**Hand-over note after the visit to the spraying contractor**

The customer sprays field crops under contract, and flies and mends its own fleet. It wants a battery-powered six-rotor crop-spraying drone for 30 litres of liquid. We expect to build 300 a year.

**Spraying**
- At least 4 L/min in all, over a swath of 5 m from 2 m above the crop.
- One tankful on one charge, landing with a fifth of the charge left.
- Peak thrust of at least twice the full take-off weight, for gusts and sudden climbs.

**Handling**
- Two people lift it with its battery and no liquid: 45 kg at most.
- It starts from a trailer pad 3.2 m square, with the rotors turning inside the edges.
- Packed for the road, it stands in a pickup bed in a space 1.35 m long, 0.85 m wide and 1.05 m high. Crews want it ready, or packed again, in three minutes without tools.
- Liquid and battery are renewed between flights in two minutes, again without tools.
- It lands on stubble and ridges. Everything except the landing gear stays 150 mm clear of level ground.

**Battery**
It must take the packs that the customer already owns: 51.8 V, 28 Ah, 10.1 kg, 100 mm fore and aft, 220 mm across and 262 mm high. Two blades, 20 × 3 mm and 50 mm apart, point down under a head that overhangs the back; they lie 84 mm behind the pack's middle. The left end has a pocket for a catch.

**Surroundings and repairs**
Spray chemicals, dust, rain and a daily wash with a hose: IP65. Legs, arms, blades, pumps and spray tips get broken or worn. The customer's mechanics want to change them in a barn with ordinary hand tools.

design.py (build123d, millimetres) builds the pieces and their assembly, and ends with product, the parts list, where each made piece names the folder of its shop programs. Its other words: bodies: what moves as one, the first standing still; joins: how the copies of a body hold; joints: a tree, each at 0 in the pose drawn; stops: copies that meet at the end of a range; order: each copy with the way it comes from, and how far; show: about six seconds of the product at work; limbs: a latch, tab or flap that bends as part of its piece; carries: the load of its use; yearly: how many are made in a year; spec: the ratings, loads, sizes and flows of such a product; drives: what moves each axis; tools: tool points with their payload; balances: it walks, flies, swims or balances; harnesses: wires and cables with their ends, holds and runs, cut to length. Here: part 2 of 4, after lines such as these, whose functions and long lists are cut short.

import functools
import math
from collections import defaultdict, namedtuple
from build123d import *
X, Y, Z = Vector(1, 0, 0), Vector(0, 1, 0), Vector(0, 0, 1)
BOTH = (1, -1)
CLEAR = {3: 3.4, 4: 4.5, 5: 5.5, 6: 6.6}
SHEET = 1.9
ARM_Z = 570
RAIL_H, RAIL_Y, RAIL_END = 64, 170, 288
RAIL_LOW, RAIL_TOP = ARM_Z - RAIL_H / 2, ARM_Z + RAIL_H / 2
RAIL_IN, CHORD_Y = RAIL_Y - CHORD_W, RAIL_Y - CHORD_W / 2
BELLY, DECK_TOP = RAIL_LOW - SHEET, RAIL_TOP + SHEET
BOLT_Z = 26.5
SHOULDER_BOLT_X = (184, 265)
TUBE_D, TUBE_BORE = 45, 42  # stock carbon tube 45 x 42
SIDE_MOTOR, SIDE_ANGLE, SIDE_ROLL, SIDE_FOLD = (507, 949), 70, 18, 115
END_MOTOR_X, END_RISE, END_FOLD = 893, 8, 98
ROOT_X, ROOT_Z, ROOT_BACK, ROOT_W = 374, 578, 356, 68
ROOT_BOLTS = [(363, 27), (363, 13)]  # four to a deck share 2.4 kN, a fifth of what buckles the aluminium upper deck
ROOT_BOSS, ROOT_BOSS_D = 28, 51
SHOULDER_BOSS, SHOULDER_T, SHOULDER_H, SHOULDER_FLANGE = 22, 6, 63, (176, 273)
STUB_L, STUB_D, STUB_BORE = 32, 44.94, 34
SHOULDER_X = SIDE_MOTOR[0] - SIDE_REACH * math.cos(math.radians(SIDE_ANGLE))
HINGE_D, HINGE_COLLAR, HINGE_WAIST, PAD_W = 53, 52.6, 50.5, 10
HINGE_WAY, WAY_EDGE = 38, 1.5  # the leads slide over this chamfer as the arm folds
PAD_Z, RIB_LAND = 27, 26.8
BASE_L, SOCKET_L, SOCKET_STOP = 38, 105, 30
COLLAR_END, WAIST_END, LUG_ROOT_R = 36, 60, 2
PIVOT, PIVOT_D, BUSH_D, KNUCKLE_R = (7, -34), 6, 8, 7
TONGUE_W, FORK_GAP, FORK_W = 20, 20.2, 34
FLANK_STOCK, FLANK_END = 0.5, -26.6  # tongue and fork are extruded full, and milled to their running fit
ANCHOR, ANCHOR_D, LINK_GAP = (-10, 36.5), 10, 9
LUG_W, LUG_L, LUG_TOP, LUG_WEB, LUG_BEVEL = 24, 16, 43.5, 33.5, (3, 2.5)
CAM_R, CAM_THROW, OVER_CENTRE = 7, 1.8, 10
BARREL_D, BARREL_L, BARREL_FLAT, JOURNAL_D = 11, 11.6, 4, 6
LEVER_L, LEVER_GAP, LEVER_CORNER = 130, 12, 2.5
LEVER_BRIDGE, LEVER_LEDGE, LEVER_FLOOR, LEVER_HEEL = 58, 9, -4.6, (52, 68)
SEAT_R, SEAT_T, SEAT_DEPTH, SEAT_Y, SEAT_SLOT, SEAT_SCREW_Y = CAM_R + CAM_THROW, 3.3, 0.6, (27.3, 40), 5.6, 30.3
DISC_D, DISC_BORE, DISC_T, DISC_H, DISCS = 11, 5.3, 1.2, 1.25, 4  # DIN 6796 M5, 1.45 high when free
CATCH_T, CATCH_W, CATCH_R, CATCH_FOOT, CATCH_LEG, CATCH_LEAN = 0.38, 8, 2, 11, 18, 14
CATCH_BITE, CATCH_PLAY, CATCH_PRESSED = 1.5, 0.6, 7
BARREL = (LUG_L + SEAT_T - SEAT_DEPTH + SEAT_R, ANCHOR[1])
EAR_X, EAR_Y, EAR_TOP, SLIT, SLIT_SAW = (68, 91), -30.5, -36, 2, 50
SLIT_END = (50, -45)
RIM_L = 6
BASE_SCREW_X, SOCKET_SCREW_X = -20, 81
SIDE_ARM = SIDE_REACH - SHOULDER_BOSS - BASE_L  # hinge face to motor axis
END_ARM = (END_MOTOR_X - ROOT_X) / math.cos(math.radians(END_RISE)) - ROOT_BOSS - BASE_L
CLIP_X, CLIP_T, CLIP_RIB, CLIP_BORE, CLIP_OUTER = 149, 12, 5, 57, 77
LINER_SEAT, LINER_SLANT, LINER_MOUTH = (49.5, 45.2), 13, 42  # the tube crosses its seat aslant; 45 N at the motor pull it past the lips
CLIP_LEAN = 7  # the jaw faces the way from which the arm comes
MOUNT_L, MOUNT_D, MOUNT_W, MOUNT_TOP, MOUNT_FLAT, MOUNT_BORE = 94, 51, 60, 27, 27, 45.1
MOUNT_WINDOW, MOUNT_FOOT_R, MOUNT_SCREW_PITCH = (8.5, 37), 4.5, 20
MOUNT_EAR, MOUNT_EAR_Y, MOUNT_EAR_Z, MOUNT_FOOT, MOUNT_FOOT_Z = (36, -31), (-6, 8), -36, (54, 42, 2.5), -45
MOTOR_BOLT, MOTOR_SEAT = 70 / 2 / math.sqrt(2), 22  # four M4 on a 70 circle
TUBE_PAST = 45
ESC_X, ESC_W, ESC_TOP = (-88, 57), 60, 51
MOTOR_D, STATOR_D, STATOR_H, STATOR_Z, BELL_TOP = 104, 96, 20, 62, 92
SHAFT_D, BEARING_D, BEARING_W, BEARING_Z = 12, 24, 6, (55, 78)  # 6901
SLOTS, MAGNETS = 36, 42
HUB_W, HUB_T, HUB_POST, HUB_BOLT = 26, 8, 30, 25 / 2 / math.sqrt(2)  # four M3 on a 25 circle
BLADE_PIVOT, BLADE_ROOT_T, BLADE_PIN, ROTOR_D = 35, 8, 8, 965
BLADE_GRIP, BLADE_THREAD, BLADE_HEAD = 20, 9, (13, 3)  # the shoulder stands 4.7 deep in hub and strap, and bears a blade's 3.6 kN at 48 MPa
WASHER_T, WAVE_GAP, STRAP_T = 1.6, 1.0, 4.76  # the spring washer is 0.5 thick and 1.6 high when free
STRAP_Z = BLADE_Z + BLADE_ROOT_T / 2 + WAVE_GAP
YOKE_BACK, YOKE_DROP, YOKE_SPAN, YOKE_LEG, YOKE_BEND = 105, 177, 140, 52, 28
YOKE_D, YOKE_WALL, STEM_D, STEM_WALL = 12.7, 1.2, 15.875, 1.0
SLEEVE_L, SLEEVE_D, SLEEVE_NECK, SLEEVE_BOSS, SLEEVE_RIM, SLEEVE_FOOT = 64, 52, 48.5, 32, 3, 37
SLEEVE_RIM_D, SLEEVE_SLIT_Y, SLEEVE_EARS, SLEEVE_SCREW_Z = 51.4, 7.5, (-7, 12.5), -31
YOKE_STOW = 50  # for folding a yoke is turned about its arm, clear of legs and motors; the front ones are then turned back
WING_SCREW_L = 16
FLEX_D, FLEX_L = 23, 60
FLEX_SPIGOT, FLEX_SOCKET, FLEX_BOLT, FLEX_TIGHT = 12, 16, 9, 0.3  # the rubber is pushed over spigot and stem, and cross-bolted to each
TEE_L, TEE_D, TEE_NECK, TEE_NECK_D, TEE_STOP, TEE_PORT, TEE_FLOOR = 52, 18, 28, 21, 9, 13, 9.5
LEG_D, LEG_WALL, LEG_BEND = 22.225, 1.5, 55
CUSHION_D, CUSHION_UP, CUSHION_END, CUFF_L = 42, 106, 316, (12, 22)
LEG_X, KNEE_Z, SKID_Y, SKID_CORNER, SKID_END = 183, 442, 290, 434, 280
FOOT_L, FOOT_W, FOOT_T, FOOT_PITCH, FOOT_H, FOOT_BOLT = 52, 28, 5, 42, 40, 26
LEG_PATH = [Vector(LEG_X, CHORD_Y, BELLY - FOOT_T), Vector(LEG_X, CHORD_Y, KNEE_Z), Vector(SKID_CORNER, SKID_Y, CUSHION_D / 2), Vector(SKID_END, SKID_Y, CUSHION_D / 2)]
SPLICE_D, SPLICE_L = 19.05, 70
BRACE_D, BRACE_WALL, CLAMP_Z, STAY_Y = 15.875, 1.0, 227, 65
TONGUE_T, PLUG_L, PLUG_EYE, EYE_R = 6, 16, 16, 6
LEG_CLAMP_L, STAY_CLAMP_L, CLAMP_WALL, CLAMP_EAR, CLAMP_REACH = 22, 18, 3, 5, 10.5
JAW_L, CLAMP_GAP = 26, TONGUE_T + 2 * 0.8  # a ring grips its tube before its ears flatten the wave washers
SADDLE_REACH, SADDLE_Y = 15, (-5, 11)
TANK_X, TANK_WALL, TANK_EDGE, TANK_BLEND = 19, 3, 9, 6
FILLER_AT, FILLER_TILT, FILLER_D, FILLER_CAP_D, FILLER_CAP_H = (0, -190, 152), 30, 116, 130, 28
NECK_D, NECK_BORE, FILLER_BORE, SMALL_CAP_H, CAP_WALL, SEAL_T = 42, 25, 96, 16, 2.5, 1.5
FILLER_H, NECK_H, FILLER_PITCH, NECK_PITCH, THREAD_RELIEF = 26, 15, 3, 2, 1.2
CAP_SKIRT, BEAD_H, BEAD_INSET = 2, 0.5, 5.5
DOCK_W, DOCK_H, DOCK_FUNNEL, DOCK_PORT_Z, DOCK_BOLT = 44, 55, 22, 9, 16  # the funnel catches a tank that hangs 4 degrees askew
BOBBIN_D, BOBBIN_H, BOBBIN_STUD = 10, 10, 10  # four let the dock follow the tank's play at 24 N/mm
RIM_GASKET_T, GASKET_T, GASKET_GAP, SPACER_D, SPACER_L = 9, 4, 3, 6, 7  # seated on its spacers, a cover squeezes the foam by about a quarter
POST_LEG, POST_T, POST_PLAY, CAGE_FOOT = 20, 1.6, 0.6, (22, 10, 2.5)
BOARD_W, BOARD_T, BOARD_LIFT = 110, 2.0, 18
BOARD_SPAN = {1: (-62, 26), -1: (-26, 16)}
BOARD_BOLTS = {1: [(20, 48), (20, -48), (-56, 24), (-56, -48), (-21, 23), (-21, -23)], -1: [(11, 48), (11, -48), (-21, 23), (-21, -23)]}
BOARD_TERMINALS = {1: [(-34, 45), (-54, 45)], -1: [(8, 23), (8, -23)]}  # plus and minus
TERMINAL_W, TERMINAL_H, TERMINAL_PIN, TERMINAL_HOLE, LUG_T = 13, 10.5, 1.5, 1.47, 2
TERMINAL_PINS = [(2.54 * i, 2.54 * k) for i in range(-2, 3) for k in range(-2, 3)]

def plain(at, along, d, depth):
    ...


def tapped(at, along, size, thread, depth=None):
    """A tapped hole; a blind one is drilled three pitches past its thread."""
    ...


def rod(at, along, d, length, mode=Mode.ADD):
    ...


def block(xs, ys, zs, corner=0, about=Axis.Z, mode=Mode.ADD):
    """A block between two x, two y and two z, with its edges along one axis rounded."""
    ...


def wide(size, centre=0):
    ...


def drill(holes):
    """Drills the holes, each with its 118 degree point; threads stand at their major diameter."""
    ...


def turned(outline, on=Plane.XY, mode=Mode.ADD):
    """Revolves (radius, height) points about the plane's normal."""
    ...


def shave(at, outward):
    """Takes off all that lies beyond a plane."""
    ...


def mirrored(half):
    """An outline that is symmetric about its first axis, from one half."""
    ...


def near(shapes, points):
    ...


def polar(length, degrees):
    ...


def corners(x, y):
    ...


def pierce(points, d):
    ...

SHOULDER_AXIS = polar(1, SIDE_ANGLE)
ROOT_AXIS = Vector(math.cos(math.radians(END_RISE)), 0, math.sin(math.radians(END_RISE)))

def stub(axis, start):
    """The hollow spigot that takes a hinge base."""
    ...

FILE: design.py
def stub_holes(axis, start, rolls):
    upright = axis.cross(Z).cross(axis).normalized()
    ways = [upright.rotate(Axis((0, 0, 0), axis), roll + half) for roll in rolls for half in (0, 180)]
    return [tapped(axis * (start + BASE_L + BASE_SCREW_X) + way * (STUB_D / 2), -way, 4, 7.5) for way in ways]


def shoulder_section(reach=SHOULDER_BOSS):
    with BuildSketch() as section:
        with Locations(SHOULDER_AXIS * reach):
            Rectangle(100, HINGE_D, rotation=SIDE_ANGLE, align=(Align.MAX, Align.CENTER))
        Rectangle(300, 200, align=(Align.CENTER, Align.MAX), mode=Mode.SUBTRACT)
        with Locations((SHOULDER_FLANGE[0] - SHOULDER_X, 0)):
            Rectangle(SHOULDER_FLANGE[1] - SHOULDER_FLANGE[0], SHOULDER_T, align=Align.MIN)
        fillet([v for v in section.vertices() if abs(v.Y - SHOULDER_T) < 0.01 and abs(v.X) < 35], 2)
    return section.sketch


SHOULDER_HOLES = [plain((x - SHOULDER_X, 0, z), Y, CLEAR[5], SHOULDER_T + 1) for x in SHOULDER_BOLT_X for z in wide(2 * BOLT_Z)]
SHOULDER_HOLES += stub_holes(SHOULDER_AXIS, SHOULDER_BOSS, (SIDE_ROLL, -SIDE_ROLL))


def make_shoulder():
    with BuildPart() as part:
        extrude(shoulder_section(), amount=SHOULDER_H / 2, both=True)
        stub(SHOULDER_AXIS, SHOULDER_BOSS)
        drill(SHOULDER_HOLES)
    return part.part


def root_section(reach=0):
    lean = math.tan(math.radians(END_RISE))
    low, high = RAIL_LOW - ROOT_Z, RAIL_TOP - ROOT_Z
    with BuildSketch() as section:
        Polygon((ROOT_BACK - ROOT_X, low), (-low * lean, low), (-high * lean, high), (ROOT_BACK - ROOT_X, high), align=None)
        if reach:
            Rectangle(reach, ROOT_BOSS_D + 2, rotation=END_RISE, align=(Align.MIN, Align.CENTER))
    return section.sketch


ROOT_HOLES = [tapped((x - ROOT_X, y, ARM_Z - ROOT_Z + up * RAIL_H / 2), -up * Z, 4, 8) for x, y in mirrored(ROOT_BOLTS) for up in BOTH]
ROOT_HOLES += stub_holes(ROOT_AXIS, ROOT_BOSS, (90,))


def make_end_root():
    with BuildPart() as part:
        extrude(Plane.XZ * root_section(), amount=ROOT_W / 2, both=True)
        rod((0, 0, 0), ROOT_AXIS, ROOT_BOSS_D, ROOT_BOSS)
        stub(ROOT_AXIS, ROOT_BOSS)
        drill(ROOT_HOLES)
    return part.part


def hinge_section(fork):
    """Ring with screw pads, two latch ribs, and a fork or a tongue for the pivot."""
    ribs = [(15, LUG_TOP, side * LINK_GAP / 2, side * LUG_W / 2) for side in BOTH] + [(15, LUG_WEB, *wide(LUG_W))] * (not fork)
    spans = [(side * (FORK_GAP / 2 - FLANK_STOCK), side * FORK_W / 2) for side in BOTH] if fork else [wide(TONGUE_W + 2 * FLANK_STOCK)]
    ribs += [(PIVOT[1] - KNUCKLE_R, -15, *span) for span in spans]
    with BuildSketch() as section:
        Circle(HINGE_D / 2)
        Rectangle(PAD_W, 2 * PAD_Z)
        for y0, y1, z0, z1 in ribs:
            bar((y0, y1), (z0, z1))
        Circle(HINGE_WAY / 2, mode=Mode.SUBTRACT)
    return section.sketch


def ease_way(outward):
    """Chamfers the way for the leads at the closing face."""
    turned([(0, 0), (HINGE_WAY / 2 + WAY_EDGE, 0), (HINGE_WAY / 2 - 1, -WAY_EDGE - 1), (0, -WAY_EDGE - 1)], Plane((0, 0, 0), z_dir=outward), Mode.SUBTRACT)


def base_outline():
    """The hinge base seen along its pivot."""
    (px, py), r = PIVOT, KNUCKLE_R
    with BuildSketch() as outline:
        Polygon((-BASE_L, -RIB_LAND), (-10, py - r), (px, py - r), (px, py + r), (0, py + r), (0, LUG_TOP), (ANCHOR[0] - 6, LUG_TOP), (-BASE_L, RIB_LAND), align=None)
        fillet(near(outline.vertices(), [(-10, py - r), (ANCHOR[0] - 6, LUG_TOP)]), 10)
        with Locations(PIVOT):
            Circle(r)
    return outline.sketch


STOP_L, STOP_PIN, STOP_D, STOP_HOLE = 34, (-8, -34), 6, 5.98
BUFFER_D, BUFFER_H, BUFFER_STUD, BUFFER_ON = 20, 15, 10, 46  # it meets the socket's waist, and takes a dropped arm's 9 J in 5 mm
BASE_HOLES = [plain((BASE_SCREW_X, 0, up * PAD_Z), -up * Z, 4.2, 7) for up in BOTH]


def make_hinge_base():
    with BuildPart() as part:
        extrude(Plane.YZ.offset(-BASE_L) * hinge_section(True), amount=BASE_L + 20)
        extrude(base_outline(), amount=30, both=True, mode=Mode.INTERSECT)
        turned([(0, 0), (TUBE_D / 2 + 0.5, 0), (TUBE_D / 2, 0.5), (TUBE_D / 2, STUB_L), (0, STUB_L)], Plane.YZ.offset(-BASE_L), Mode.SUBTRACT)
        ease_way(X)
        block(wide(100), (FLANK_END, -50), wide(FORK_GAP), mode=Mode.SUBTRACT)
        for at, d in ((PIVOT, PIVOT_D), (ANCHOR, ANCHOR_D), (STOP_PIN, STOP_HOLE)):
            rod((*at, -20), Z, d, 40, Mode.SUBTRACT)
        drill(BASE_HOLES)
    return part.part


def folded_by(angle):
    return Pos(*PIVOT) * Rot(0, 0, -angle) * Pos(-PIVOT[0], -PIVOT[1])


# The buffer's foot: x runs down the hanging arm, z points at it.
BUFFER_PLACE = folded_by(END_FOLD) * Pos(BUFFER_ON, -HINGE_WAIST / 2 - BUFFER_H) * Rot(-90, 0, 0)
BUFFER_HOLE = tapped(BUFFER_PLACE.position, -BUFFER_PLACE.z_axis.direction, 6, BUFFER_STUD + 4)


def stop_outline():
    """An angle whose leg carries the buffer of a hanging nose or tail arm; its tail lies on the hinge's ring."""
    top, toe, heel = ((BUFFER_PLACE * Pos(x, 0, z)).position for x, z in ((-BUFFER_D / 2, 0), (BUFFER_D / 2, 0), (BUFFER_D / 2, -7)))
    back = FLANK_END - 0.05
    with BuildSketch() as outline:
        Polygon(heel, toe, top, (-2.5, -48), (-1, back), (-STOP_L, back), (-STOP_L, back - 6), (-19, -48), align=None)
        fillet(near(outline.vertices(), [(-19, -48)]), 14)
    return outline.sketch


def make_stop_block():
    with BuildPart() as part:
        extrude(stop_outline(), amount=TONGUE_W / 2, both=True)
        rod((*STOP_PIN, -20), Z, STOP_HOLE, 40, Mode.SUBTRACT)
        drill([BUFFER_HOLE])
    return part.part


def socket_outline():
    """The hinge socket seen along its pivot."""
    (px, py), r = PIVOT, KNUCKLE_R
    with BuildSketch() as outline:
        Polygon((0, py - r), (LUG_L + 4, py - r), (WAIST_END - 10, EAR_TOP), (SOCKET_L, EAR_TOP), (SOCKET_L, RIB_LAND), (WAIST_END - 10, RIB_LAND), (LUG_L + 4, LUG_TOP), (0, LUG_TOP), align=None)
        fillet(near(outline.vertices(), [(0, py - r)]), r)
    return outline.sketch


def pinch_holes(at, along, near_ear, width):
    """A clamp screw's way: clear through the first ear, tapped in the second."""
    return [tapped(at, along, 4, width + 1.5), plain(at, along, CLEAR[4], near_ear + 0.3)]


SOCKET_PINCH = [hole for x in EAR_X for hole in pinch_holes((x, EAR_Y, TONGUE_W / 2), -Z, (TONGUE_W - SLIT) / 2, TONGUE_W)]
SOCKET_HOLES = [tapped((SOCKET_SCREW_X, 0, up * PAD_Z), -up * Z, 4, 6.5) for up in BOTH]
SOCKET_BORE = TUBE_D + 0.1
LUG_CORNER = [(LUG_L - LUG_BEVEL[0], LUG_TOP), (LUG_L, LUG_TOP - LUG_BEVEL[1])]
SEAT_THREAD = tapped((0, SEAT_SCREW_Y, 0), X, 3, LUG_L + 1, LUG_L + 2)
# The safety catch, on its centre line: the tip over the lever's bridge, the middle of its loop, and its upright
CATCH_MID_R = CATCH_R + CATCH_T / 2
CATCH_TIP = Vector(BARREL) + (LEVER_BRIDGE + CATCH_BITE, LEVER_FLOOR + CATCH_PLAY)
CATCH_LOOP = CATCH_TIP + polar(CATCH_LEG, 90 + CATCH_LEAN) - polar(CATCH_MID_R, CATCH_LEAN)
CATCH_X = CATCH_LOOP.X - CATCH_MID_R
CATCH_THREAD = tapped((CATCH_X - CATCH_FOOT + 4, RIB_LAND, 0), -Y, 3, 5.5, 6)


def make_hinge_socket():
    collar, waist, r = HINGE_COLLAR / 2, HINGE_WAIST / 2, SOCKET_BORE / 2
    with BuildPart() as part:
        extrude(Plane.YZ * hinge_section(False), amount=SOCKET_L)
        with BuildSketch() as relief:
            Polygon((LUG_L, collar), (COLLAR_END, collar), (COLLAR_END, waist), (WAIST_END, waist), (WAIST_END, 50), (LUG_L, 50), align=None)
            fillet(near(relief.vertices(), [(LUG_L, collar)]), LUG_ROOT_R)
            bar((SOCKET_L - RIM_L, SOCKET_L), (waist, 50))
        revolve(axis=Axis.X, mode=Mode.SUBTRACT)
        turned([(0, SOCKET_STOP), (r, SOCKET_STOP), (r, SOCKET_L - 0.5), (r + 0.5, SOCKET_L), (0, SOCKET_L)], Plane.YZ, Mode.SUBTRACT)
        ease_way(-X)
        extrude(socket_outline(), amount=30, both=True, mode=Mode.INTERSECT)
        for side in BOTH:
            block((0, SOCKET_L), (FLANK_END, -50), (side * TONGUE_W / 2, side * 20), mode=Mode.SUBTRACT)
        with BuildSketch():
            with Locations((SLIT_END[0] + 40, SLIT_END[1])):
                SlotCenterToCenter(80, SLIT_SAW)
        extrude(amount=SLIT / 2, both=True, mode=Mode.SUBTRACT)
        rod((*PIVOT, -20), Z, BUSH_D, 40, Mode.SUBTRACT)
        with BuildSketch():
            Polygon(*LUG_CORNER, (LUG_L, LUG_TOP), align=None)
        extrude(amount=LUG_W, both=True, mode=Mode.SUBTRACT)
        drill([*SOCKET_PINCH, *SOCKET_HOLES, SEAT_THREAD, CATCH_THREAD])
    return part.part


def bush_outline(bore, seat, length):
    """Reamed 0.02 over its pin's size, and 0.03 tight in its seat."""
    inside, r = bore / 2 + 0.01, seat / 2
    return [(inside, 0), (r - 0.3, 0), (r + 0.015, 0.6), (r + 0.015, length - 0.6), (r - 0.3, length), (inside, length)]


BUSH_OUTLINE = bush_outline(PIVOT_D, BUSH_D, TONGUE_W)
CAM_BUSH_OUTLINE = bush_outline(JOURNAL_D, BARREL_D, (LUG_W - LEVER_GAP) / 2)


def make_pivot_bush():
    return round_part(BUSH_OUTLINE)


def make_cam_bush():
    return round_part(CAM_BUSH_OUTLINE)


PIN_D, PIN_SHANK, PIN_L, PIN_HEAD, PIN_HEAD_AF = PIVOT_D - 0.04, FORK_W - 2.1, FORK_W + 8, 3.5, 9.525


def make_pivot_pin():
    """The head bears at z = 0; the tip carries an M5 thread behind a relief."""
    with BuildPart() as part:
        turned([(0, 0), (PIN_D / 2, 0), (PIN_D / 2, -PIN_SHANK), (1.9, -PIN_SHANK), (1.9, -PIN_SHANK - 1.6), (2.5, -PIN_SHANK - 1.6), (2.5, 0.6 - PIN_L), (1.9, -PIN_L), (0, -PIN_L)])
        with BuildSketch():
            RegularPolygon(PIN_HEAD_AF / 2, 6, major_radius=False)
        extrude(amount=PIN_HEAD)
    return part.part


ANCHOR_FIT, BARREL_FIT, JOURNAL_FIT = ANCHOR_D - 0.06, BARREL_D - 0.1, JOURNAL_D - 0.04
BARREL_THREAD = tapped((-ANCHOR_D / 2, 0, 0), X, 5, ANCHOR_D + 2)
BARREL_WAY = plain((BARREL_FLAT, 0, 0), -X, 5.2, BARREL_D)
SEAT_HOLE = plain((LUG_L + SEAT_T, SEAT_SCREW_Y, 0), -X, 3.2, SEAT_T + 1)


def make_barrel_nut():
    r, h = ANCHOR_FIT / 2, LUG_W / 2
    with BuildPart() as part:
        turned([(0, -h), (r - 0.25, -h), (r, 0.5 - h), (r, h - 0.5), (r - 0.25, h), (0, h)])
        drill([BARREL_THREAD])
    return part.part


def make_cam_barrel():
    """Its thin journals turn in the lever's bushes; the springs bear on its flat."""
    half = [(BARREL_FIT / 2, BARREL_L / 2), (JOURNAL_FIT / 2, BARREL_L / 2), (JOURNAL_FIT / 2, LUG_W / 2 - 0.4), (JOURNAL_FIT / 2 - 0.4, LUG_W / 2), (0, LUG_W / 2)]
    with BuildPart() as part:
        turned(mirrored(half))
        shave((BARREL_FLAT, 0, 0), X)
        drill([BARREL_WAY])
    return part.part


def seat_outline():
    """The hollow spreads the cam's load and keeps it from slipping off; the back clears the root of the lugs."""
    (low, high), front = SEAT_Y, LUG_L + SEAT_T
    with BuildSketch() as outline:
        Polygon((LUG_L, low + 1), (LUG_L + 1, low), (front, low), (front, high), (LUG_L, high), align=None)
        with Locations(BARREL):
            Circle(SEAT_R, mode=Mode.SUBTRACT)
    return outline.sketch


def make_cam_seat():
    with BuildPart() as part:
        extrude(seat_outline(), amount=LUG_W / 2, both=True)
        block((0, 50), (LUG_WEB, 50), wide(SEAT_SLOT), mode=Mode.SUBTRACT)
        drill([SEAT_HOLE])
    return part.part


def lever_outline():
    """The cam stands past dead centre when the lever's heel lies on the socket; the tip leaves a finger's room over the tube."""
    heel, (start, end) = RIB_LAND - BARREL[1], LEVER_HEEL
    hollows = [(26, -5), (end + 22, -2), (22, 2.5)]
    with BuildSketch() as outline:
        Polygon((-CAM_THROW, -6.6), (2, -7.2), hollows[0], (start, heel), (end, heel), (end + 24, -8), (LEVER_L, 1), (LEVER_L, 5), hollows[1], (start, 1), hollows[2], (1.5, 6.9), (-CAM_THROW, 7.3), align=None)
        fillet(near(outline.vertices(), hollows), 30)
        fillet([v for v in outline.vertices() if v.X == LEVER_L], 1.5)
        with Locations(polar(CAM_THROW, 180 - OVER_CENTRE)):
            Circle(CAM_R)
    return outline.sketch


def make_latch_lever():
    with BuildPart() as part:
        extrude(lever_outline(), amount=LUG_W / 2, both=True)
        rod((0, 0, -LUG_W), Z, BARREL_D, 2 * LUG_W, Mode.SUBTRACT)
        block((-30, LEVER_BRIDGE), wide(40), wide(LEVER_GAP), LEVER_CORNER, Axis.Y, Mode.SUBTRACT)
        block((0, LEVER_BRIDGE + LEVER_LEDGE), (LEVER_FLOOR, 20), wide(LEVER_GAP), LEVER_CORNER, Axis.Y, Mode.SUBTRACT)  # ledge for the catch
    return part.part


def make_safety_catch():
    """A hairpin leaf in the lever's fork. The closing lever slides down its sloping leg, which then springs out over the ledge; a thumb pushes it back."""

    def face_line(out):
        knee = Vector(CATCH_X - CATCH_MID_R, RIB_LAND + CATCH_T + CATCH_R)
        foot, rise = ([centre + polar(r, angle) for angle in angles] for centre, r, angles in ((knee, CATCH_MID_R - out, (-90, -45, 0)), (CATCH_LOOP, CATCH_MID_R + out, (180, 90, CATCH_LEAN))))
        ends = Vector(CATCH_X - CATCH_FOOT, foot[0].Y), CATCH_TIP + polar(out, CATCH_LEAN)
        return ends, [Edge.make_line(ends[0], foot[0]), Edge.make_three_point_arc(*foot), Edge.make_line(foot[2], rise[0]), Edge.make_three_point_arc(*rise), Edge.make_line(rise[2], ends[1])]

    (outer_ends, outer), (inner_ends, inner) = face_line(CATCH_T / 2), face_line(-CATCH_T / 2)
    with BuildPart() as part:
        extrude(Face(Wire([*outer, *inner, *map(Edge.make_line, outer_ends, inner_ends)])), amount=CATCH_W / 2, both=True)
        rod(CATCH_THREAD.at, Y, 3.2, 1, Mode.SUBTRACT)
    return part.part


def frame(at, x, z):
    return Location(Plane(Vector(at), x_dir=Vector(x), z_dir=Vector(z)))


def spot(place, *point):
    return (place * Pos(*point)).position


def way(place, direction):
    return spot(place, direction) - place.position


Arm = namedtuple("Arm", "name number hand hinge drive length fold end side")


def lay_out_arm(name, number, end, side):
    """An arm's two frames: at the hinge's closed faces, and under the motor."""
    if side:
        along = Vector(end * SHOULDER_AXIS.X, side * SHOULDER_AXIS.Y, 0)
        face = Vector(end * SHOULDER_X, side * RAIL_Y, ARM_Z) + along * (SHOULDER_BOSS + BASE_L)
        roll = polar(1, SIDE_ROLL)
        folds_to, up = Vector(-end * SHOULDER_AXIS.Y, side * SHOULDER_AXIS.X, 0) * roll.X + Z * (end * roll.Y), Z
    else:
        along, up = Vector(end * ROOT_AXIS.X, 0, ROOT_AXIS.Z), Vector(-end * ROOT_AXIS.Z, 0, ROOT_AXIS.X)
        face, folds_to = Vector(end * ROOT_X, 0, ROOT_Z) + along * (ROOT_BOSS + BASE_L), -up
    length, fold = (SIDE_ARM, SIDE_FOLD) if side else (END_ARM, END_FOLD)
    return Arm(name, number, 1 if number % 2 else -1, frame(face, along, folds_to.cross(along)), frame(face + along * length, along, up), length, fold, end, side)


# Neighbouring rotors turn opposite ways, so that their torques cancel
ARMS = [lay_out_arm(*row) for row in [("nose", 1, 1, 0), ("front left", 2, 1, 1), ("rear left", 3, -1, 1), ("tail", 4, -1, 0), ("rear right", 5, -1, -1), ("front right", 6, 1, -1)]]


def clip_jaw():
    """Where a folded arm crosses its clip: out from the rail's face, and up from the arms' height."""
    folded = ARMS[1].hinge * folded_by(SIDE_FOLD)
    centre = spot(folded, (-CLIP_X - folded.position.X) / way(folded, X).X, 0, 0)
    return centre.Y - RAIL_Y, centre.Z - ARM_Z


CLIP_HOLES = [plain((0, z, 0), X, 3.4, 14) for z in wide(2 * BOLT_Z)]


def clip_outline():
    u, v = clip_jaw()
    inner, outer = (Vector(0, RAIL_H / 2), Vector(u - 30, v + 15)), (Vector(20, -RAIL_H / 2), Vector(u + 12, v - 31))
    on_inner, on_outer = (lambda t: inner[0] + (inner[1] - inner[0]) * t), (lambda t: outer[0] + (outer[1] - outer[0]) * t)
    cells = [[Vector(0, -22), on_outer(0.08), on_outer(0.41), Vector(0, 22)], [on_inner(0), on_outer(0.49), on_inner(0.42)], [on_outer(0.47), on_outer(0.98), on_inner(0.4)]]
    windows = [Face(Wire.make_polygon(cell).offset_2d(-CLIP_RIB - 2).offset_2d(3.3)) for cell in cells]
    with BuildSketch() as outline:
        Polygon((0, -RAIL_H / 2), *outer, *reversed(inner), align=None)
        with Locations(Pos(u, v) * Rot(0, 0, CLIP_LEAN)):
            Circle(CLIP_OUTER / 2)
            RectangleRounded(30, CLIP_OUTER, 3, align=(Align.MIN, Align.CENTER))
            Rectangle(10, CLIP_OUTER, align=(Align.MIN, Align.CENTER))
            Circle(CLIP_BORE / 2, mode=Mode.SUBTRACT)
            Rectangle(40, CLIP_BORE, align=(Align.MIN, Align.CENTER), mode=Mode.SUBTRACT)
        fillet(near(outline.vertices(), [(u + 11, v - CLIP_OUTER / 2)]), 4)
        add(windows, mode=Mode.SUBTRACT)
    return outline.sketch


def make_arm_clip():
    with BuildPart() as part:
        extrude(clip_outline(), amount=CLIP_T / 2, both=True)
        drill(CLIP_HOLES)
    return part.part


def make_clip_liner():
    """A rubber saddle whose lips close behind the folded tube."""
    with BuildPart() as part:
        with BuildSketch() as section:
            Circle(CLIP_BORE / 2)
            bar((0, 29), wide(CLIP_BORE))
            SlotOverall(*LINER_SEAT, rotation=90 + LINER_SLANT, mode=Mode.SUBTRACT)
            Polygon(*mirrored([(0, LINER_MOUTH / 2), (17, LINER_MOUTH / 2), (29, CLIP_BORE / 2 - 2.5)]), align=None, mode=Mode.SUBTRACT)
            fillet([v for v in section.vertices() if abs(abs(v.Y) - LINER_MOUTH / 2) < 0.01], 4)
        extrude(amount=CLIP_T)
    return part.part


# ---------------------------------------------------------------- drives


def bar(xs, ys, mode=Mode.ADD):
    """A rectangle between two x and two y of the sketch."""
    (x0, x1), (y0, y1) = sorted(xs), sorted(ys)
    add(Face(Wire.make_polygon([(x0, y0), (x1, y0), (x1, y1), (x0, y1)])), mode=mode)


def mount_section():
    with BuildSketch() as section:
        Circle(MOUNT_D / 2)
        Rectangle(2 * MOUNT_FLAT, PAD_W)
        bar(wide(MOUNT_W), (MOTOR_SEAT, MOUNT_TOP))
        bar(wide(30), (15, MOUNT_TOP))
        bar(MOUNT_EAR_Y, (MOUNT_EAR_Z, 0))
        bar(wide(7), (MOUNT_FOOT_Z, MOUNT_EAR_Z))
        bar(wide(MOUNT_FOOT[1]), (MOUNT_FOOT_Z, MOUNT_FOOT_Z + MOUNT_FOOT[2]))
        Circle(MOUNT_BORE / 2, mode=Mode.SUBTRACT)
    return section.sketch


MOUNT_PINCH = [hole for x in wide(2 * MOUNT_EAR[0]) for hole in pinch_holes((x, MOUNT_EAR_Y[0], MOUNT_EAR[1]), Y, -MOUNT_EAR_Y[0] - SLIT / 2, MOUNT_EAR_Y[1] - MOUNT_EAR_Y[0])]
MOUNT_SIDE_HOLES = [tapped((x, side * MOUNT_FLAT, 0), -side * Y, 4, 6.5) for x, side in corners(MOUNT_SCREW_PITCH / 2, 1)]
MOUNT_TOP_HOLES = [plain((x, y, MOUNT_TOP), -Z, CLEAR[4], 6) for x, y in corners(MOTOR_BOLT, MOTOR_BOLT)]


def make_motor_mount():
    """The windows in its sides let a key reach the motor's screws."""
    with BuildPart() as part:
        extrude(Plane.YZ * mount_section(), amount=MOUNT_L / 2, both=True)
        with BuildSketch(Plane.XZ):
            with GridLocations(2 * MOTOR_BOLT, 0, 2, 1):
                SlotOverall(MOUNT_WINDOW[1], MOUNT_WINDOW[0], rotation=90)
        extrude(amount=MOUNT_W, both=True, mode=Mode.SUBTRACT)
        for end in BOTH:
            block((end * MOUNT_FOOT[0] / 2, end * 70), wide(80), (MOUNT_EAR_Z, -60), MOUNT_FOOT_R, Axis.Y, Mode.SUBTRACT)
        block(wide(MOUNT_L), wide(SLIT), (MOUNT_FOOT_Z, 0), mode=Mode.SUBTRACT)
        drill(MOUNT_PINCH + MOUNT_SIDE_HOLES + MOUNT_TOP_HOLES)
    return part.part


HUB_H = STRAP_Z - BELL_TOP
HUB_HOLES = [plain((x, y, HUB_H), -Z, CLEAR[3], HUB_H + 1) for x, y in corners(HUB_BOLT, HUB_BOLT)] + [plain((0, 0, HUB_H), -Z, 10, HUB_H + 1)]
HUB_PIVOTS = [plain((x, 0, HUB_T), -Z, BLADE_PIN, HUB_T + 0.5) for x in wide(2 * BLADE_PIVOT)]
HUB_RECESSES = [plain((x, 0, 0), Z, BLADE_HEAD[0] + 1, BLADE_HEAD[1] + 0.3) for x in wide(2 * BLADE_PIVOT)]
STRAP_PIVOTS = [plain((x, 0, STRAP_T), -Z, BLADE_PIN, STRAP_T + 1) for x in wide(2 * BLADE_PIVOT)]
STRAP_HOLES = [plain((x, y, STRAP_T), -Z, CLEAR[3], STRAP_T + 1) for x, y in corners(HUB_BOLT, HUB_BOLT)] + STRAP_PIVOTS


def hub_outline():
    with BuildSketch() as outline:
        SlotCenterToCenter(2 * BLADE_PIVOT, HUB_W)
    return outline.sketch


def make_blade_hub():
    with BuildPart() as part:
        extrude(hub_outline(), amount=HUB_T)
        block(wide(HUB_POST), wide(HUB_W), (0, HUB_H))
        drill(HUB_HOLES + HUB_PIVOTS)
        for recess in HUB_RECESSES:
            rod(*recess[:4], Mode.SUBTRACT)
    return part.part


def strap_blank():
    with BuildPart() as part:
        with BuildSketch():
            add(hub_outline())
            pierce([(0, 0)], 8)
        extrude(amount=STRAP_T)
    return part.part


def make_hub_strap():
    with BuildPart() as part:
        add(strap_blank())
        drill(STRAP_HOLES)
    return part.part


# ---------------------------------------------------------------- spray yokes


def sleeve_section(rib=0):
    """Ring with ears and a pad for the stop screw; the spigot is milled from a rib under the ears."""
    with BuildSketch() as section:
        Circle(SLEEVE_D / 2)
        bar(SLEEVE_EARS, (-SLEEVE_FOOT, 0))
        Rectangle(PAD_W, PAD_Z, rotation=-YOKE_STOW / 2, align=(Align.CENTER, Align.MIN))
        if rib:
            bar(wide(rib), (-SLEEVE_FOOT - FLEX_SOCKET, 0))
        Circle(MOUNT_BORE / 2, mode=Mode.SUBTRACT)
    return section.sketch


def cross_hole(z, d):
    return plain((d / 2, 0, z), -X, 4.2, d + 1)


STOW_WAY = Z.rotate(Axis.X, -YOKE_STOW / 2)
SLEEVE_STOP = tapped(STOW_WAY * PAD_Z, -STOW_WAY, 4, 6.5)
SLEEVE_PINCH = pinch_holes((0, SLEEVE_EARS[1], SLEEVE_SCREW_Z), -Y, 4, SLEEVE_EARS[1] - SLEEVE_EARS[0])
SLEEVE_HOLES = [*SLEEVE_PINCH, SLEEVE_STOP, cross_hole(-SLEEVE_FOOT - FLEX_BOLT, FLEX_SPIGOT)]


def make_yoke_clamp():
    rim = SLEEVE_L / 2 - SLEEVE_RIM
    with BuildPart() as part:
        extrude(Plane.YZ * sleeve_section(), amount=SLEEVE_L / 2, both=True)
        rod((0, 0, -SLEEVE_FOOT), -Z, FLEX_SPIGOT, FLEX_SOCKET)
        for end in BOTH:
            neck = [(50, SLEEVE_BOSS / 2), (SLEEVE_NECK / 2, SLEEVE_BOSS / 2), (SLEEVE_NECK / 2, rim), (SLEEVE_RIM_D / 2, rim), (SLEEVE_RIM_D / 2, 40), (50, 40)]
            turned([(r, end * x) for r, x in neck], Plane.YZ, Mode.SUBTRACT)
        block(wide(SLEEVE_L), wide(SLIT, SLEEVE_SLIT_Y), (-SLEEVE_FOOT, 0), mode=Mode.SUBTRACT)
        drill(SLEEVE_HOLES)
    return part.part


# The rubber's two bores: diameter, and the heights between which each lies
FLEX_BORES = [(FLEX_SPIGOT - FLEX_TIGHT, 0, FLEX_SOCKET - FLEX_L), (STEM_D - FLEX_TIGHT, FLEX_SOCKET - FLEX_L, -FLEX_L)]
FLEX_BOLTS = (-FLEX_BOLT, FLEX_BOLT - FLEX_L)
FLEX_SEAT = FLEX_D / 2 + 0.5


def make_flexible_mount():
    with BuildPart() as part:
        rod((0, 0, 0), -Z, FLEX_D, FLEX_L)
        for z in FLEX_BOLTS:
            turned(mirrored([(6, 9), (5, FLEX_SEAT), (0, FLEX_SEAT)]), Plane((0, 0, z), z_dir=X))
            rod((-FLEX_SEAT, 0, z), X, 4.1, 2 * FLEX_SEAT, Mode.SUBTRACT)
        for d, top, bottom in FLEX_BORES:
            rod((0, 0, top), -Z, d, top - bottom, Mode.SUBTRACT)
    return part.part


def tube(d, wall, length):
    with BuildPart() as part:
        with BuildSketch():
            Circle(d / 2)
            Circle(d / 2 - wall, mode=Mode.SUBTRACT)
        extrude(amount=length)
    return part.part


STEM_L = YOKE_DROP - TEE_FLOOR - SLEEVE_FOOT - FLEX_L + FLEX_SOCKET
STEM_HOLE = cross_hole(STEM_L - FLEX_SOCKET + FLEX_BOLT, STEM_D)


def make_yoke_stem():
    with BuildPart() as part:
        add(tube(STEM_D, STEM_WALL, STEM_L))
        drill([STEM_HOLE])
    return part.part


TEE_RUN = [(0, 0), (5.8, 0), (5.9, TEE_STOP), (YOKE_D / 2 + 0.02, TEE_STOP), (YOKE_D / 2 + 0.18, TEE_L / 2), (0, TEE_L / 2)]
TEE_CUP = [(0, TEE_FLOOR), (STEM_D / 2 + 0.02, TEE_FLOOR), (STEM_D / 2 + 0.2, TEE_NECK), (0, TEE_NECK)]
TEE_HOLE = tapped((0, TEE_PORT, 0), -Y, 6, 10, 12)


def tee_moulding():
    with BuildPart() as part:
        rod((-TEE_L / 2, 0, 0), X, TEE_D, TEE_L)
        turned([(0, TEE_FLOOR - 3), (TEE_NECK_D / 2, TEE_FLOOR - 2), (TEE_NECK_D / 2, TEE_NECK), (0, TEE_NECK)])
        turned([(0, 0), (6.3, 0), (6, TEE_PORT), (0, TEE_PORT)], Plane((0, 0, 0), z_dir=Y))
        for end in BOTH:
            turned(TEE_RUN, Plane((0, 0, 0), z_dir=end * X), Mode.SUBTRACT)
        turned(TEE_CUP, mode=Mode.SUBTRACT)
        turned([(0, 7.5), (1.9, 7.5), (2, TEE_PORT), (0, TEE_PORT)], Plane((0, 0, 0), z_dir=Y), Mode.SUBTRACT)
    return part.part


def make_yoke_tee():
    with BuildPart() as part:
        add(tee_moulding())
        drill([TEE_HOLE])
    return part.part


def bent_tube(points, radius, d, bore):
    with BuildPart() as part:
        with BuildLine() as path:
            FilletPolyline(*points, radius=radius)
        with BuildSketch(Plane(points[0], z_dir=points[1] - points[0])):
            Circle(d / 2)
            if bore:
                Circle(bore / 2, mode=Mode.SUBTRACT)
        sweep(path=path.line)
    return part.part


YOKE_PATH = [Vector(TEE_STOP, 0, 0), Vector(YOKE_SPAN, 0, 0), Vector(YOKE_SPAN, 0, -YOKE_LEG)]


def make_yoke_tube():
    return bent_tube(YOKE_PATH, YOKE_BEND, YOKE_D, YOKE_D - 2 * YOKE_WALL)


# ---------------------------------------------------------------- landing gear


def leg_path(side):
    return [Vector(p.X, side * p.Y, p.Z) for p in LEG_PATH]


def cushion_place(side):
    """At the leg's lower corner, with x along the skid and the bend in the xy plane."""
    _, knee, corner, toe = leg_path(side)
    return frame(corner, toe - corner, (toe - corner).cross(knee - corner))


CUSHION_PATH = [polar(CUSHION_UP, (LEG_PATH[1] - LEG_PATH[2]).get_angle(-X)), Vector(), X * (SKID_CORNER - CUSHION_END)]


def leg_hole(side):
    return plain((LEG_X, side * CHORD_Y + LEG_D / 2, BELLY - FOOT_BOLT), -Y, 5.1, LEG_D + 1)


def leg(side):
    with BuildPart() as part:
        add(bent_tube(leg_path(side), LEG_BEND, LEG_D, LEG_D - 2 * LEG_WALL))
        drill([leg_hole(side)])
    return part.part


def make_left_leg():
    return leg(1)


def make_right_leg():
    return leg(-1)


def cushion_body():
    """A raised cuff ends it on the leg, and a seam marks the cuff on the ground."""
    top, _, toe = CUSHION_PATH
    r = CUSHION_D / 2
    with BuildPart() as part:
        add(bent_tube(CUSHION_PATH, LEG_BEND, CUSHION_D, 0))
        turned([(0, 0), (r + 1.5, 0), (r + 1.5, CUFF_L[0] - 1.5), (r - 1, CUFF_L[0] + 1), (0, CUFF_L[0] + 1)], Plane(top, z_dir=-top))
        turned([(r + 1, CUFF_L[1] - 2), (r - 1, CUFF_L[1]), (r + 1, CUFF_L[1] + 2)], Plane(toe, z_dir=-toe), Mode.SUBTRACT)
    return part.part


def make_cushion():
    with BuildPart() as part:
        add(cushion_body())
        add(bent_tube(CUSHION_PATH, LEG_BEND, LEG_D, 0), mode=Mode.SUBTRACT)
    return part.part


def make_skid():
    return tube(LEG_D, LEG_WALL, 2 * SKID_END)


def make_skid_splice():
    return tube(SPLICE_D, LEG_WALL, SPLICE_L)


def foot_outline():
    with BuildSketch() as outline:
        RectangleRounded(FOOT_L, FOOT_W, 7)
    return outline.sketch


def foot_boss():
    with BuildSketch() as outline:
        Circle(15)
        Rectangle(40, FOOT_W, mode=Mode.INTERSECT)
    return outline.sketch


FOOT_BORE = LEG_D + 0.08
FOOT_HOLES = [plain((x, 0, FOOT_T), -Z, CLEAR[5], FOOT_T + 1) for x in wide(FOOT_PITCH)]
FOOT_CROSS = plain((0, FOOT_W / 2, FOOT_BOLT), -Y, 5.1, FOOT_W + 1)


def make_leg_socket():
    with BuildPart() as part:
        extrude(foot_outline(), amount=FOOT_T)
        extrude(foot_boss(), amount=FOOT_H)
        turned([(0, FOOT_T), (FOOT_BORE / 2, FOOT_T), (FOOT_BORE / 2, FOOT_H - 0.5), (FOOT_BORE / 2 + 0.5, FOOT_H), (0, FOOT_H)], mode=Mode.SUBTRACT)
        drill([*FOOT_HOLES, FOOT_CROSS])
    return part.part

def clamp_section(d):
    """A ring whose ears take the tongue of a brace end between them."""
    with BuildSketch() as section:
        Circle(d / 2 + CLAMP_WALL)
        bar((0, d / 2 + CLAMP_REACH + EYE_R), wide(TONGUE_T + 2 * CLAMP_EAR))
        Circle(d / 2 + 0.02, mode=Mode.SUBTRACT)
    return section.sketch


def clamp_holes(d):
    return pinch_holes((d / 2 + CLAMP_REACH, TONGUE_T / 2 + CLAMP_EAR, 0), -Y, CLAMP_EAR, TONGUE_T + 2 * CLAMP_EAR)


def ring_clamp(d, length):
    with BuildPart() as part:
        extrude(clamp_section(d), amount=length / 2, both=True)
        block((0, 50), wide(CLAMP_GAP), wide(length), mode=Mode.SUBTRACT)
        drill(clamp_holes(d))
    return part.part


def make_skid_collar():
    return ring_clamp(LEG_D, LEG_CLAMP_L)


# Half of a leg clamp: each screw's place across it, and the height of its seat
JAW_BOLTS = [(LEG_D / 2 + CLAMP_REACH, TONGUE_T / 2 + 4), (-LEG_D / 2 - CLAMP_WALL - 4.5, 7)]
JAW_HOLES = [plain((x, y, 0), -Y, CLEAR[4], y) for x, y in JAW_BOLTS]


def jaw_section():
    with BuildSketch() as section:
        Circle(LEG_D / 2 + CLAMP_WALL)
        bar((JAW_BOLTS[1][0] - 4, JAW_BOLTS[0][0] + EYE_R), (0, JAW_BOLTS[0][1]))
        bar((0, 50), (-20, TONGUE_T / 2), Mode.SUBTRACT)
        bar((-50, 0), (-20, SLIT), Mode.SUBTRACT)
        Circle(LEG_D / 2 + 0.02, mode=Mode.SUBTRACT)
    return section.sketch


def make_leg_clamp():
    with BuildPart() as part:
        extrude(jaw_section(), amount=JAW_L / 2, both=True)
        drill(JAW_HOLES)
    return part.part


def make_stay_clamp():
    return ring_clamp(BRACE_D, STAY_CLAMP_L)


def saddle_section():
    with BuildSketch() as section:
        Circle(BRACE_D / 2 + CLAMP_WALL)
        bar((0, SADDLE_REACH + 5), SADDLE_Y)
        Circle(BRACE_D / 2 + 0.02, mode=Mode.SUBTRACT)
    return section.sketch


SADDLE_HOLE = plain((SADDLE_REACH, SADDLE_Y[1], 0), -Y, CLEAR[4], 17)


def make_saddle_clamp():
    with BuildPart() as part:
        extrude(saddle_section(), amount=STAY_CLAMP_L / 2, both=True)
        block((0, 50), wide(SLIT), wide(STAY_CLAMP_L), mode=Mode.SUBTRACT)
        drill([SADDLE_HOLE])
    return part.part


PLUG_D = BRACE_D - 2 * BRACE_WALL - 0.1
PLUG_HOLE = plain((0, TONGUE_T / 2, 0), -Y, 4.2, TONGUE_T + 1)


def make_brace_end():
    """The eye is at the origin, and the spigot points along +z."""
    with BuildPart() as part:
        turned([(0, -EYE_R), (BRACE_D / 2, -EYE_R), (BRACE_D / 2, PLUG_EYE), (PLUG_D / 2, PLUG_EYE), (PLUG_D / 2, PLUG_EYE + PLUG_L - 0.8), (PLUG_D / 2 - 0.8, PLUG_EYE + PLUG_L), (0, PLUG_EYE + PLUG_L)])
        for side in BOTH:
            block(wide(30), (side * TONGUE_T / 2, side * 20), (-20, PLUG_EYE - 4), mode=Mode.SUBTRACT)
        drill([PLUG_HOLE])
    return part.part


def leg_clamp_place(end, side):
    """On the leg's slope, with the ears toward the middle and the screw's head outward."""
    knee, corner = (Vector(end * p.X, side * p.Y, p.Z) for p in LEG_PATH[1:3])
    down = (corner - knee).normalized()
    inward = -side * Y - down * (-side * Y).dot(down)
    return frame(knee + down * ((CLAMP_Z - knee.Z) / down.Z), inward, down * (-end * side))


BRACE_EYE = spot(leg_clamp_place(1, 1), LEG_D / 2 + CLAMP_REACH, 0, 0)
STAY_EYE_X = BRACE_EYE.X - BRACE_D / 2 - CLAMP_REACH
BRACE_L, STAY_L = 2 * (BRACE_EYE.Y - PLUG_EYE), 2 * (STAY_EYE_X - PLUG_EYE)
DOCK_PLATE_Z = BRACE_EYE.Z - SADDLE_Y[1] - SHEET
DOCK_Z = DOCK_PLATE_Z + SHEET + BOBBIN_H


def make_cross_brace():
    return tube(BRACE_D, BRACE_WALL, BRACE_L)


def make_stay():
    return tube(BRACE_D, BRACE_WALL, STAY_L)


def make_dock_plate():
    with BuildPart() as part:
        with BuildSketch():
            RectangleRounded(24, 2 * STAY_Y + 4, 5)
            RectangleRounded(DOCK_W + 2, DOCK_W + 2, 7)
            pierce(mirrored([(0, STAY_Y - SADDLE_REACH)]), 5.4)  # self-clinching nuts M4
            pierce(corners(DOCK_BOLT, DOCK_BOLT), CLEAR[4])
        extrude(amount=SHEET)
    return part.part


# ---------------------------------------------------------------- caps


def neck(thread, height, opening):
    """A threaded neck that is spin-welded to the tank; its pilot stands in the wall's opening."""
    pilot, bore = opening / 2 - 0.1, opening / 2 - CAP_WALL
    with BuildPart() as part:
        turned([(bore, -TANK_WALL), (pilot - 0.5, -TANK_WALL), (pilot, 0.5 - TANK_WALL), (pilot, 0), (thread / 2, 0), (thread / 2, height), (bore, height)])
    return part.part


def make_filler_neck():
    return neck(FILLER_D, FILLER_H, FILLER_BORE)


def make_small_neck():
    return neck(NECK_D, NECK_H, NECK_BORE)


def sealing_bead(thread):
    r = thread / 2 - BEAD_INSET
    turned([(r - 0.8, 0), (r - 0.3, -BEAD_H), (r + 0.3, -BEAD_H), (r + 0.8, 0)])


def screw_cap(thread, pitch, height, ribs):
    """A ribbed cap whose ceiling lies at z = 0; the relief behind its thread keeps the seal."""
    r, low = thread / 2 + CAP_SKIRT, CAP_WALL - height
    with BuildPart() as part:
        turned([(0, CAP_WALL), (r - 1.5, CAP_WALL), (r, 1), (r + 0.3, low), (0, low)])
        with BuildSketch(Plane.XY.offset(low)):
            with PolarLocations(r, ribs):
                Circle(1.5)
        extrude(amount=height - CAP_WALL, taper=1)
        rod((0, 0, 0), -Z, thread - 1.082 * pitch, height, Mode.SUBTRACT)
        rod((0, 0, -0.4), -Z, thread, height, Mode.SUBTRACT)
        rod((0, 0, -0.4), -Z, thread + THREAD_RELIEF, 1.5 * pitch - 0.4, Mode.SUBTRACT)
        sealing_bead(thread)
    return part.part


def make_small_cap():
    return screw_cap(NECK_D, NECK_PITCH, SMALL_CAP_H, 16)


BREATHER_Y, BREATHER_D = 19, 6
TETHER_X = 70  # the eye for a lanyard


def grip_bar(inset):
    with BuildPart() as part:
        with BuildSketch():
            RectangleRounded(104 - 2 * inset, 15 - 2 * inset, 6 - inset)
        extrude(amount=15 - inset, taper=6)
    return part.part


def make_filler_cap():
    low = CAP_WALL - FILLER_CAP_H
    with BuildPart() as part:
        add(screw_cap(FILLER_D, FILLER_PITCH, FILLER_CAP_H, 24))
        turned([(FILLER_D / 2 + 1, low), (FILLER_CAP_D / 2, low), (FILLER_CAP_D / 2, low + CAP_WALL), (FILLER_D / 2 + 1, low + CAP_WALL)])
        block((FILLER_D / 2 + CAP_SKIRT, TETHER_X + 5), wide(16), (low, low + CAP_WALL), 4)
        rod((TETHER_X, 0, low), Z, 4, CAP_WALL, Mode.SUBTRACT)
        for r in (30, 46):
            turned([(r - 1.5, 1), (r + 1.5, 1), (r + 0.6, CAP_WALL + 1.2), (r - 0.6, CAP_WALL + 1.2)])
        add(grip_bar(0))
        add(grip_bar(CAP_WALL), mode=Mode.SUBTRACT)
        rod((0, BREATHER_Y, -1), Z, BREATHER_D, 5, Mode.SUBTRACT)
    return part.part


def flat_ring(outside, bore, thickness):
    return tube(outside, (outside - bore) / 2, thickness)


def make_filler_seal():
    return flat_ring(FILLER_D + 0.9, FILLER_BORE, SEAL_T)


def make_neck_seal():
    return flat_ring(NECK_D - 0.4, NECK_BORE, SEAL_T)


# ---------------------------------------------------------------- power boards


def power_board(end):
    """The bare board; +x points to the nose or tail arm that it feeds."""
    with BuildPart() as part:
        with BuildSketch():
            bar(BOARD_SPAN[end], wide(BOARD_W))
            pierce(BOARD_BOLTS[end], 3.2)
            pierce([(x + u, y + v) for x, y in BOARD_TERMINALS[end] for u, v in TERMINAL_PINS], TERMINAL_HOLE)
        extrude(amount=BOARD_T)
    return part.part


def make_front_power_board():
    return power_board(1)


def make_rear_power_board():
    return power_board(-1)


# ---------------------------------------------------------------- bought parts

# Head diameter, head height and key size
HEADS = {"ISO4762": {3: (5.5, 3, 2.5), 4: (7, 4, 3), 5: (8.5, 5, 4)}, "ISO7380": {3: (5.7, 1.65, 2), 4: (7.6, 2.2, 2.5), 5: (9.5, 2.75, 3), 6: (10.5, 3.3, 4)}, "TAPPING": {2.9: (5.5, 2.4, 2), 4.2: (8, 3.5, 3)}}


def key_socket(top, key, depth):
    hexagon = Face(Wire.make_polygon([polar(key / math.sqrt(3), 60 * k) + Z * top for k in range(6)]))
    add(Solid.extrude(hexagon, -Z * depth), mode=Mode.SUBTRACT)


def make_screw(standard, size, length):
    head, height, key = HEADS[standard][size]
    crown = [(head / 2, 0.9 * height), (0.45 * head, height)] if standard == "ISO4762" else [(head / 2, 0.2 * height), (0.42 * head, 0.6 * height), (0.25 * head, height)]
    tip = [(0.1 * size, -length), (size / 2, 0.8 * size - length)] if standard == "TAPPING" else [(0.38 * size, -length), (size / 2, 0.12 * size - length)]
    with BuildPart() as part:
        turned([(0, -length), *tip, (size / 2, 0), (head / 2, 0), *crown, (0, height)])
        key_socket(height, key, 0.55 * height)
    return part.part


def screw_heads(points, outward):
    """The screws that hold a bought unit together."""
    head = make_screw("ISO7380", 3, 1)
    add([Plane(Vector(point), z_dir=outward) * head for point in points])


def lock_nut(size, flats, body, height):
    with BuildPart() as part:
        with BuildSketch():
            RegularPolygon(flats / 2, 6, major_radius=False)
        extrude(amount=body)
        turned([(0, body), (0.47 * flats, body), (0.4 * flats, height), (0, height)])
        rod((0, 0, 0), Z, size, height, Mode.SUBTRACT)
    return part.part


def make_lock_nut_m4():
    return lock_nut(4, 7, 3.2, 5)


def make_lock_nut_m5():
    return lock_nut(5, 8, 4.7, 6.2)


def make_lock_nut_m6():
    return lock_nut(6, 10, 5.2, 7)


def round_part(outline):
    with BuildPart() as part:
        turned(outline)
    return part.part


def make_clinch_nut():
    return round_part([(2, -0.9), (2.7, -0.9), (2.7, 0), (3.95, 0), (3.95, 2), (2, 2)])


def make_board_standoff():
    return flat_ring(4.2, 3, BOARD_LIFT + 2)


def make_power_terminal():
    with BuildPart() as part:
        block(wide(TERMINAL_W), wide(TERMINAL_W), (0, TERMINAL_H))
        with BuildSketch():
            with Locations(*TERMINAL_PINS):
                Circle(TERMINAL_PIN / 2)
        extrude(amount=-3.5)
        rod((0, 0, TERMINAL_H), -Z, 6, TERMINAL_H - 1.5, Mode.SUBTRACT)
    return part.part


def make_standoff(length):
    with BuildPart() as part:
        with BuildSketch():
            RegularPolygon(2.75, 6, major_radius=False)
            Circle(1.5, mode=Mode.SUBTRACT)
        extrude(amount=length)
    return part.part


def dowel(d, length):
    return round_part([(0, 0), (0.4 * d, 0), (d / 2, d / 10), (d / 2, length - d / 10), (0.4 * d, length), (0, length)])


def make_disc_spring():
    """As it is pressed; it stands on its inner edge."""
    cone = DISC_H - DISC_T
    return round_part([(DISC_BORE / 2, 0), (DISC_D / 2, cone), (DISC_D / 2, DISC_H), (DISC_BORE / 2, DISC_T)])


def make_buffer():
    return round_part([(0, -BUFFER_STUD), (3, -BUFFER_STUD), (3, 0), (BUFFER_D / 2, 0), (BUFFER_D / 2, BUFFER_H - 1), (BUFFER_D / 2 - 1, BUFFER_H), (0, BUFFER_H)])


def make_cage_foot():
    d, height, floor = CAGE_FOOT
    return round_part([(2.2, 0), (d / 2, 0), (d / 2 - 1, height - 1), (d / 2 - 2, height), (4.5, height), (4.5, floor), (2.2, floor)])


def make_stop_pin():
    return dowel(STOP_D, FORK_W - 2)


def make_cover_spacer():
    return flat_ring(SPACER_D, 3.2, SPACER_L)


def make_wing_screw():
    with BuildPart() as part:
        turned([(0, -WING_SCREW_L), (1.5, -WING_SCREW_L), (2, 0.5 - WING_SCREW_L), (2, 0), (4, 0), (3, 4.5), (0, 4.5)])
        with BuildSketch(Plane.XZ) as wings:
            Polygon((-3, 0.5), (3, 0.5), (10, 6), (8, 10.5), (2, 4), (-2, 4), (-8, 10.5), (-10, 6), align=None)
            fillet([v for v in wings.vertices() if abs(v.X) > 7], 2)
        extrude(amount=0.9, both=True)
    return part.part


def make_eye_washer():
    return flat_ring(9, 4.3, 0.5)


def make_sealing_washer():
    return flat_ring(7, 3, SEAL_T)


def make_nylon_washer():
    return flat_ring(16, 8.4, WASHER_T)


def make_wave_washer():
    """Curved, as it lies between blade and strap."""
    rise = WAVE_GAP - 0.5
    r = (8 ** 2 + rise ** 2) / (2 * rise)
    with BuildPart() as part:
        add(flat_ring(16, 8.4, WAVE_GAP))
        for top, mode in ((WAVE_GAP - 0.001, Mode.INTERSECT), (rise + 0.001, Mode.SUBTRACT)):
            rod((-10, 0, top - r), X, 2 * r, 20, mode)
    return part.part


def make_blade_screw():
    r, tip, (head, height) = BLADE_PIN / 2 - 0.015, -BLADE_GRIP - BLADE_THREAD, BLADE_HEAD
    with BuildPart() as part:
        turned([(0, height), (head / 2 - 1, height), (head / 2, height - 1), (head / 2, 0), (r, 0), (r, -BLADE_GRIP), (3, -BLADE_GRIP), (3, tip + 0.6), (2.4, tip), (0, tip)])
        key_socket(height, 4, 2.5)
    return part.part


def arm_tube(length, rolls):
    """Along +x from the hinge's faces. Its maker grinds it to size and drills it on an indexing head, which sets the motor upright."""
    with BuildPart() as part:
        rod((SOCKET_STOP, 0, 0), X, TUBE_D, length + TUBE_PAST - SOCKET_STOP)
        chamfer(part.edges().filter_by(GeomType.CIRCLE), 0.4)
        rod((0, 0, 0), X, TUBE_BORE, length + 100, Mode.SUBTRACT)
        for at, across in [*((x, Y) for x in wide(MOUNT_SCREW_PITCH, length)), *((SOCKET_SCREW_X, Z.rotate(Axis.X, roll)) for roll in rolls)]:
            rod(X * at - across * 30, across, 4.2, 60, Mode.SUBTRACT)
    return part.part


def make_side_arm():
    """One tube serves both hands; the yoke's stop screw runs in the slot."""
    x = SIDE_ARM - YOKE_BACK
    with BuildPart() as part:
        add(arm_tube(SIDE_ARM, (SIDE_ROLL, -SIDE_ROLL)))
        with BuildSketch(Plane((x, 0, 0), X, X.cross(STOW_WAY))):
            bar(wide(4.2), (10, 30))
        revolve(axis=Axis.X, revolution_arc=YOKE_STOW, mode=Mode.SUBTRACT)
        for angle in (0, YOKE_STOW):
            rod((x, 0, 0), STOW_WAY.rotate(Axis.X, angle), 4.2, 30, Mode.SUBTRACT)
    return part.part


def make_end_arm():
    return arm_tube(END_ARM, (90,))


def make_speed_controller():
    """Potted in a finned housing that closes the tube's end; its leads leave on the tube's axis."""
    with BuildPart() as part:
        block(ESC_X, wide(ESC_W), (MOUNT_TOP, ESC_TOP), 6)
        block((ESC_X[0], -MOTOR_D / 2 - 6), wide(ESC_W - 14), (MOUNT_TOP, ESC_TOP + 13), 5, Axis.X)
        block((MOUNT_L / 2, ESC_X[1]), wide(40), (0, MOUNT_TOP))
        rod((MOUNT_L / 2, 0, 0), X, MOUNT_D, ESC_X[1] - MOUNT_L / 2)
        for side in BOTH:
            for z in range(MOUNT_TOP + 4, ESC_TOP - 2, 4):
                block((ESC_X[0] + 8, 36), wide(4, side * ESC_W / 2), wide(2, z), mode=Mode.SUBTRACT)
        for x, y in corners(MOTOR_BOLT, MOTOR_BOLT):
            rod((x, y, MOUNT_TOP), Z, CLEAR[4], 30, Mode.SUBTRACT)
    return part.part


def make_navigation_lamp():
    with BuildPart() as part:
        turned([(0, 0), (21, 0), (20, 7), (12, 8), (10, 11), (0, 11)], Plane.YZ)
        for k in range(8):
            rod((Z * 20).rotate(Axis.X, 45 * k + 22.5), X, 6, 6)
        block((0, 6), wide(14), (-38, -15), 5, Axis.X)
    return part.part


def make_motor_base():
    seat = BEARING_D / 2
    with BuildPart() as part:
        turned([(seat, ESC_TOP), (MOTOR_D / 2 - 3, ESC_TOP), (MOTOR_D / 2, ESC_TOP + 3), (MOTOR_D / 2, 58.5), (16, 58.5), (16, BEARING_Z[1] + BEARING_W), (seat, BEARING_Z[1] + BEARING_W),
                (seat, BEARING_Z[1]), (seat - 1.5, BEARING_Z[1]), (seat - 1.5, BEARING_Z[0] + BEARING_W), (seat, BEARING_Z[0] + BEARING_W)])
        with BuildSketch(Plane.XY.offset(ESC_TOP)):  # air inlets
            with PolarLocations(MOTOR_D / 2, 18):
                Rectangle(14, 11)
        extrude(amount=5, mode=Mode.SUBTRACT)
        for x, y in corners(MOTOR_BOLT, MOTOR_BOLT):
            rod((x, y, ESC_TOP), Z, 4, 8, Mode.SUBTRACT)
    return part.part


def make_motor_stator():
    with BuildPart() as part:
        with BuildSketch(Plane.XY.offset(STATOR_Z)):
            Circle(STATOR_D / 2)
            with PolarLocations(STATOR_D / 2, SLOTS):
                Rectangle(24, 1.6, mode=Mode.SUBTRACT)
            with PolarLocations(25, 6):
                Circle(7, mode=Mode.SUBTRACT)
            Circle(16, mode=Mode.SUBTRACT)
        extrude(amount=STATOR_H)
    return part.part


BELL_BORE = 101
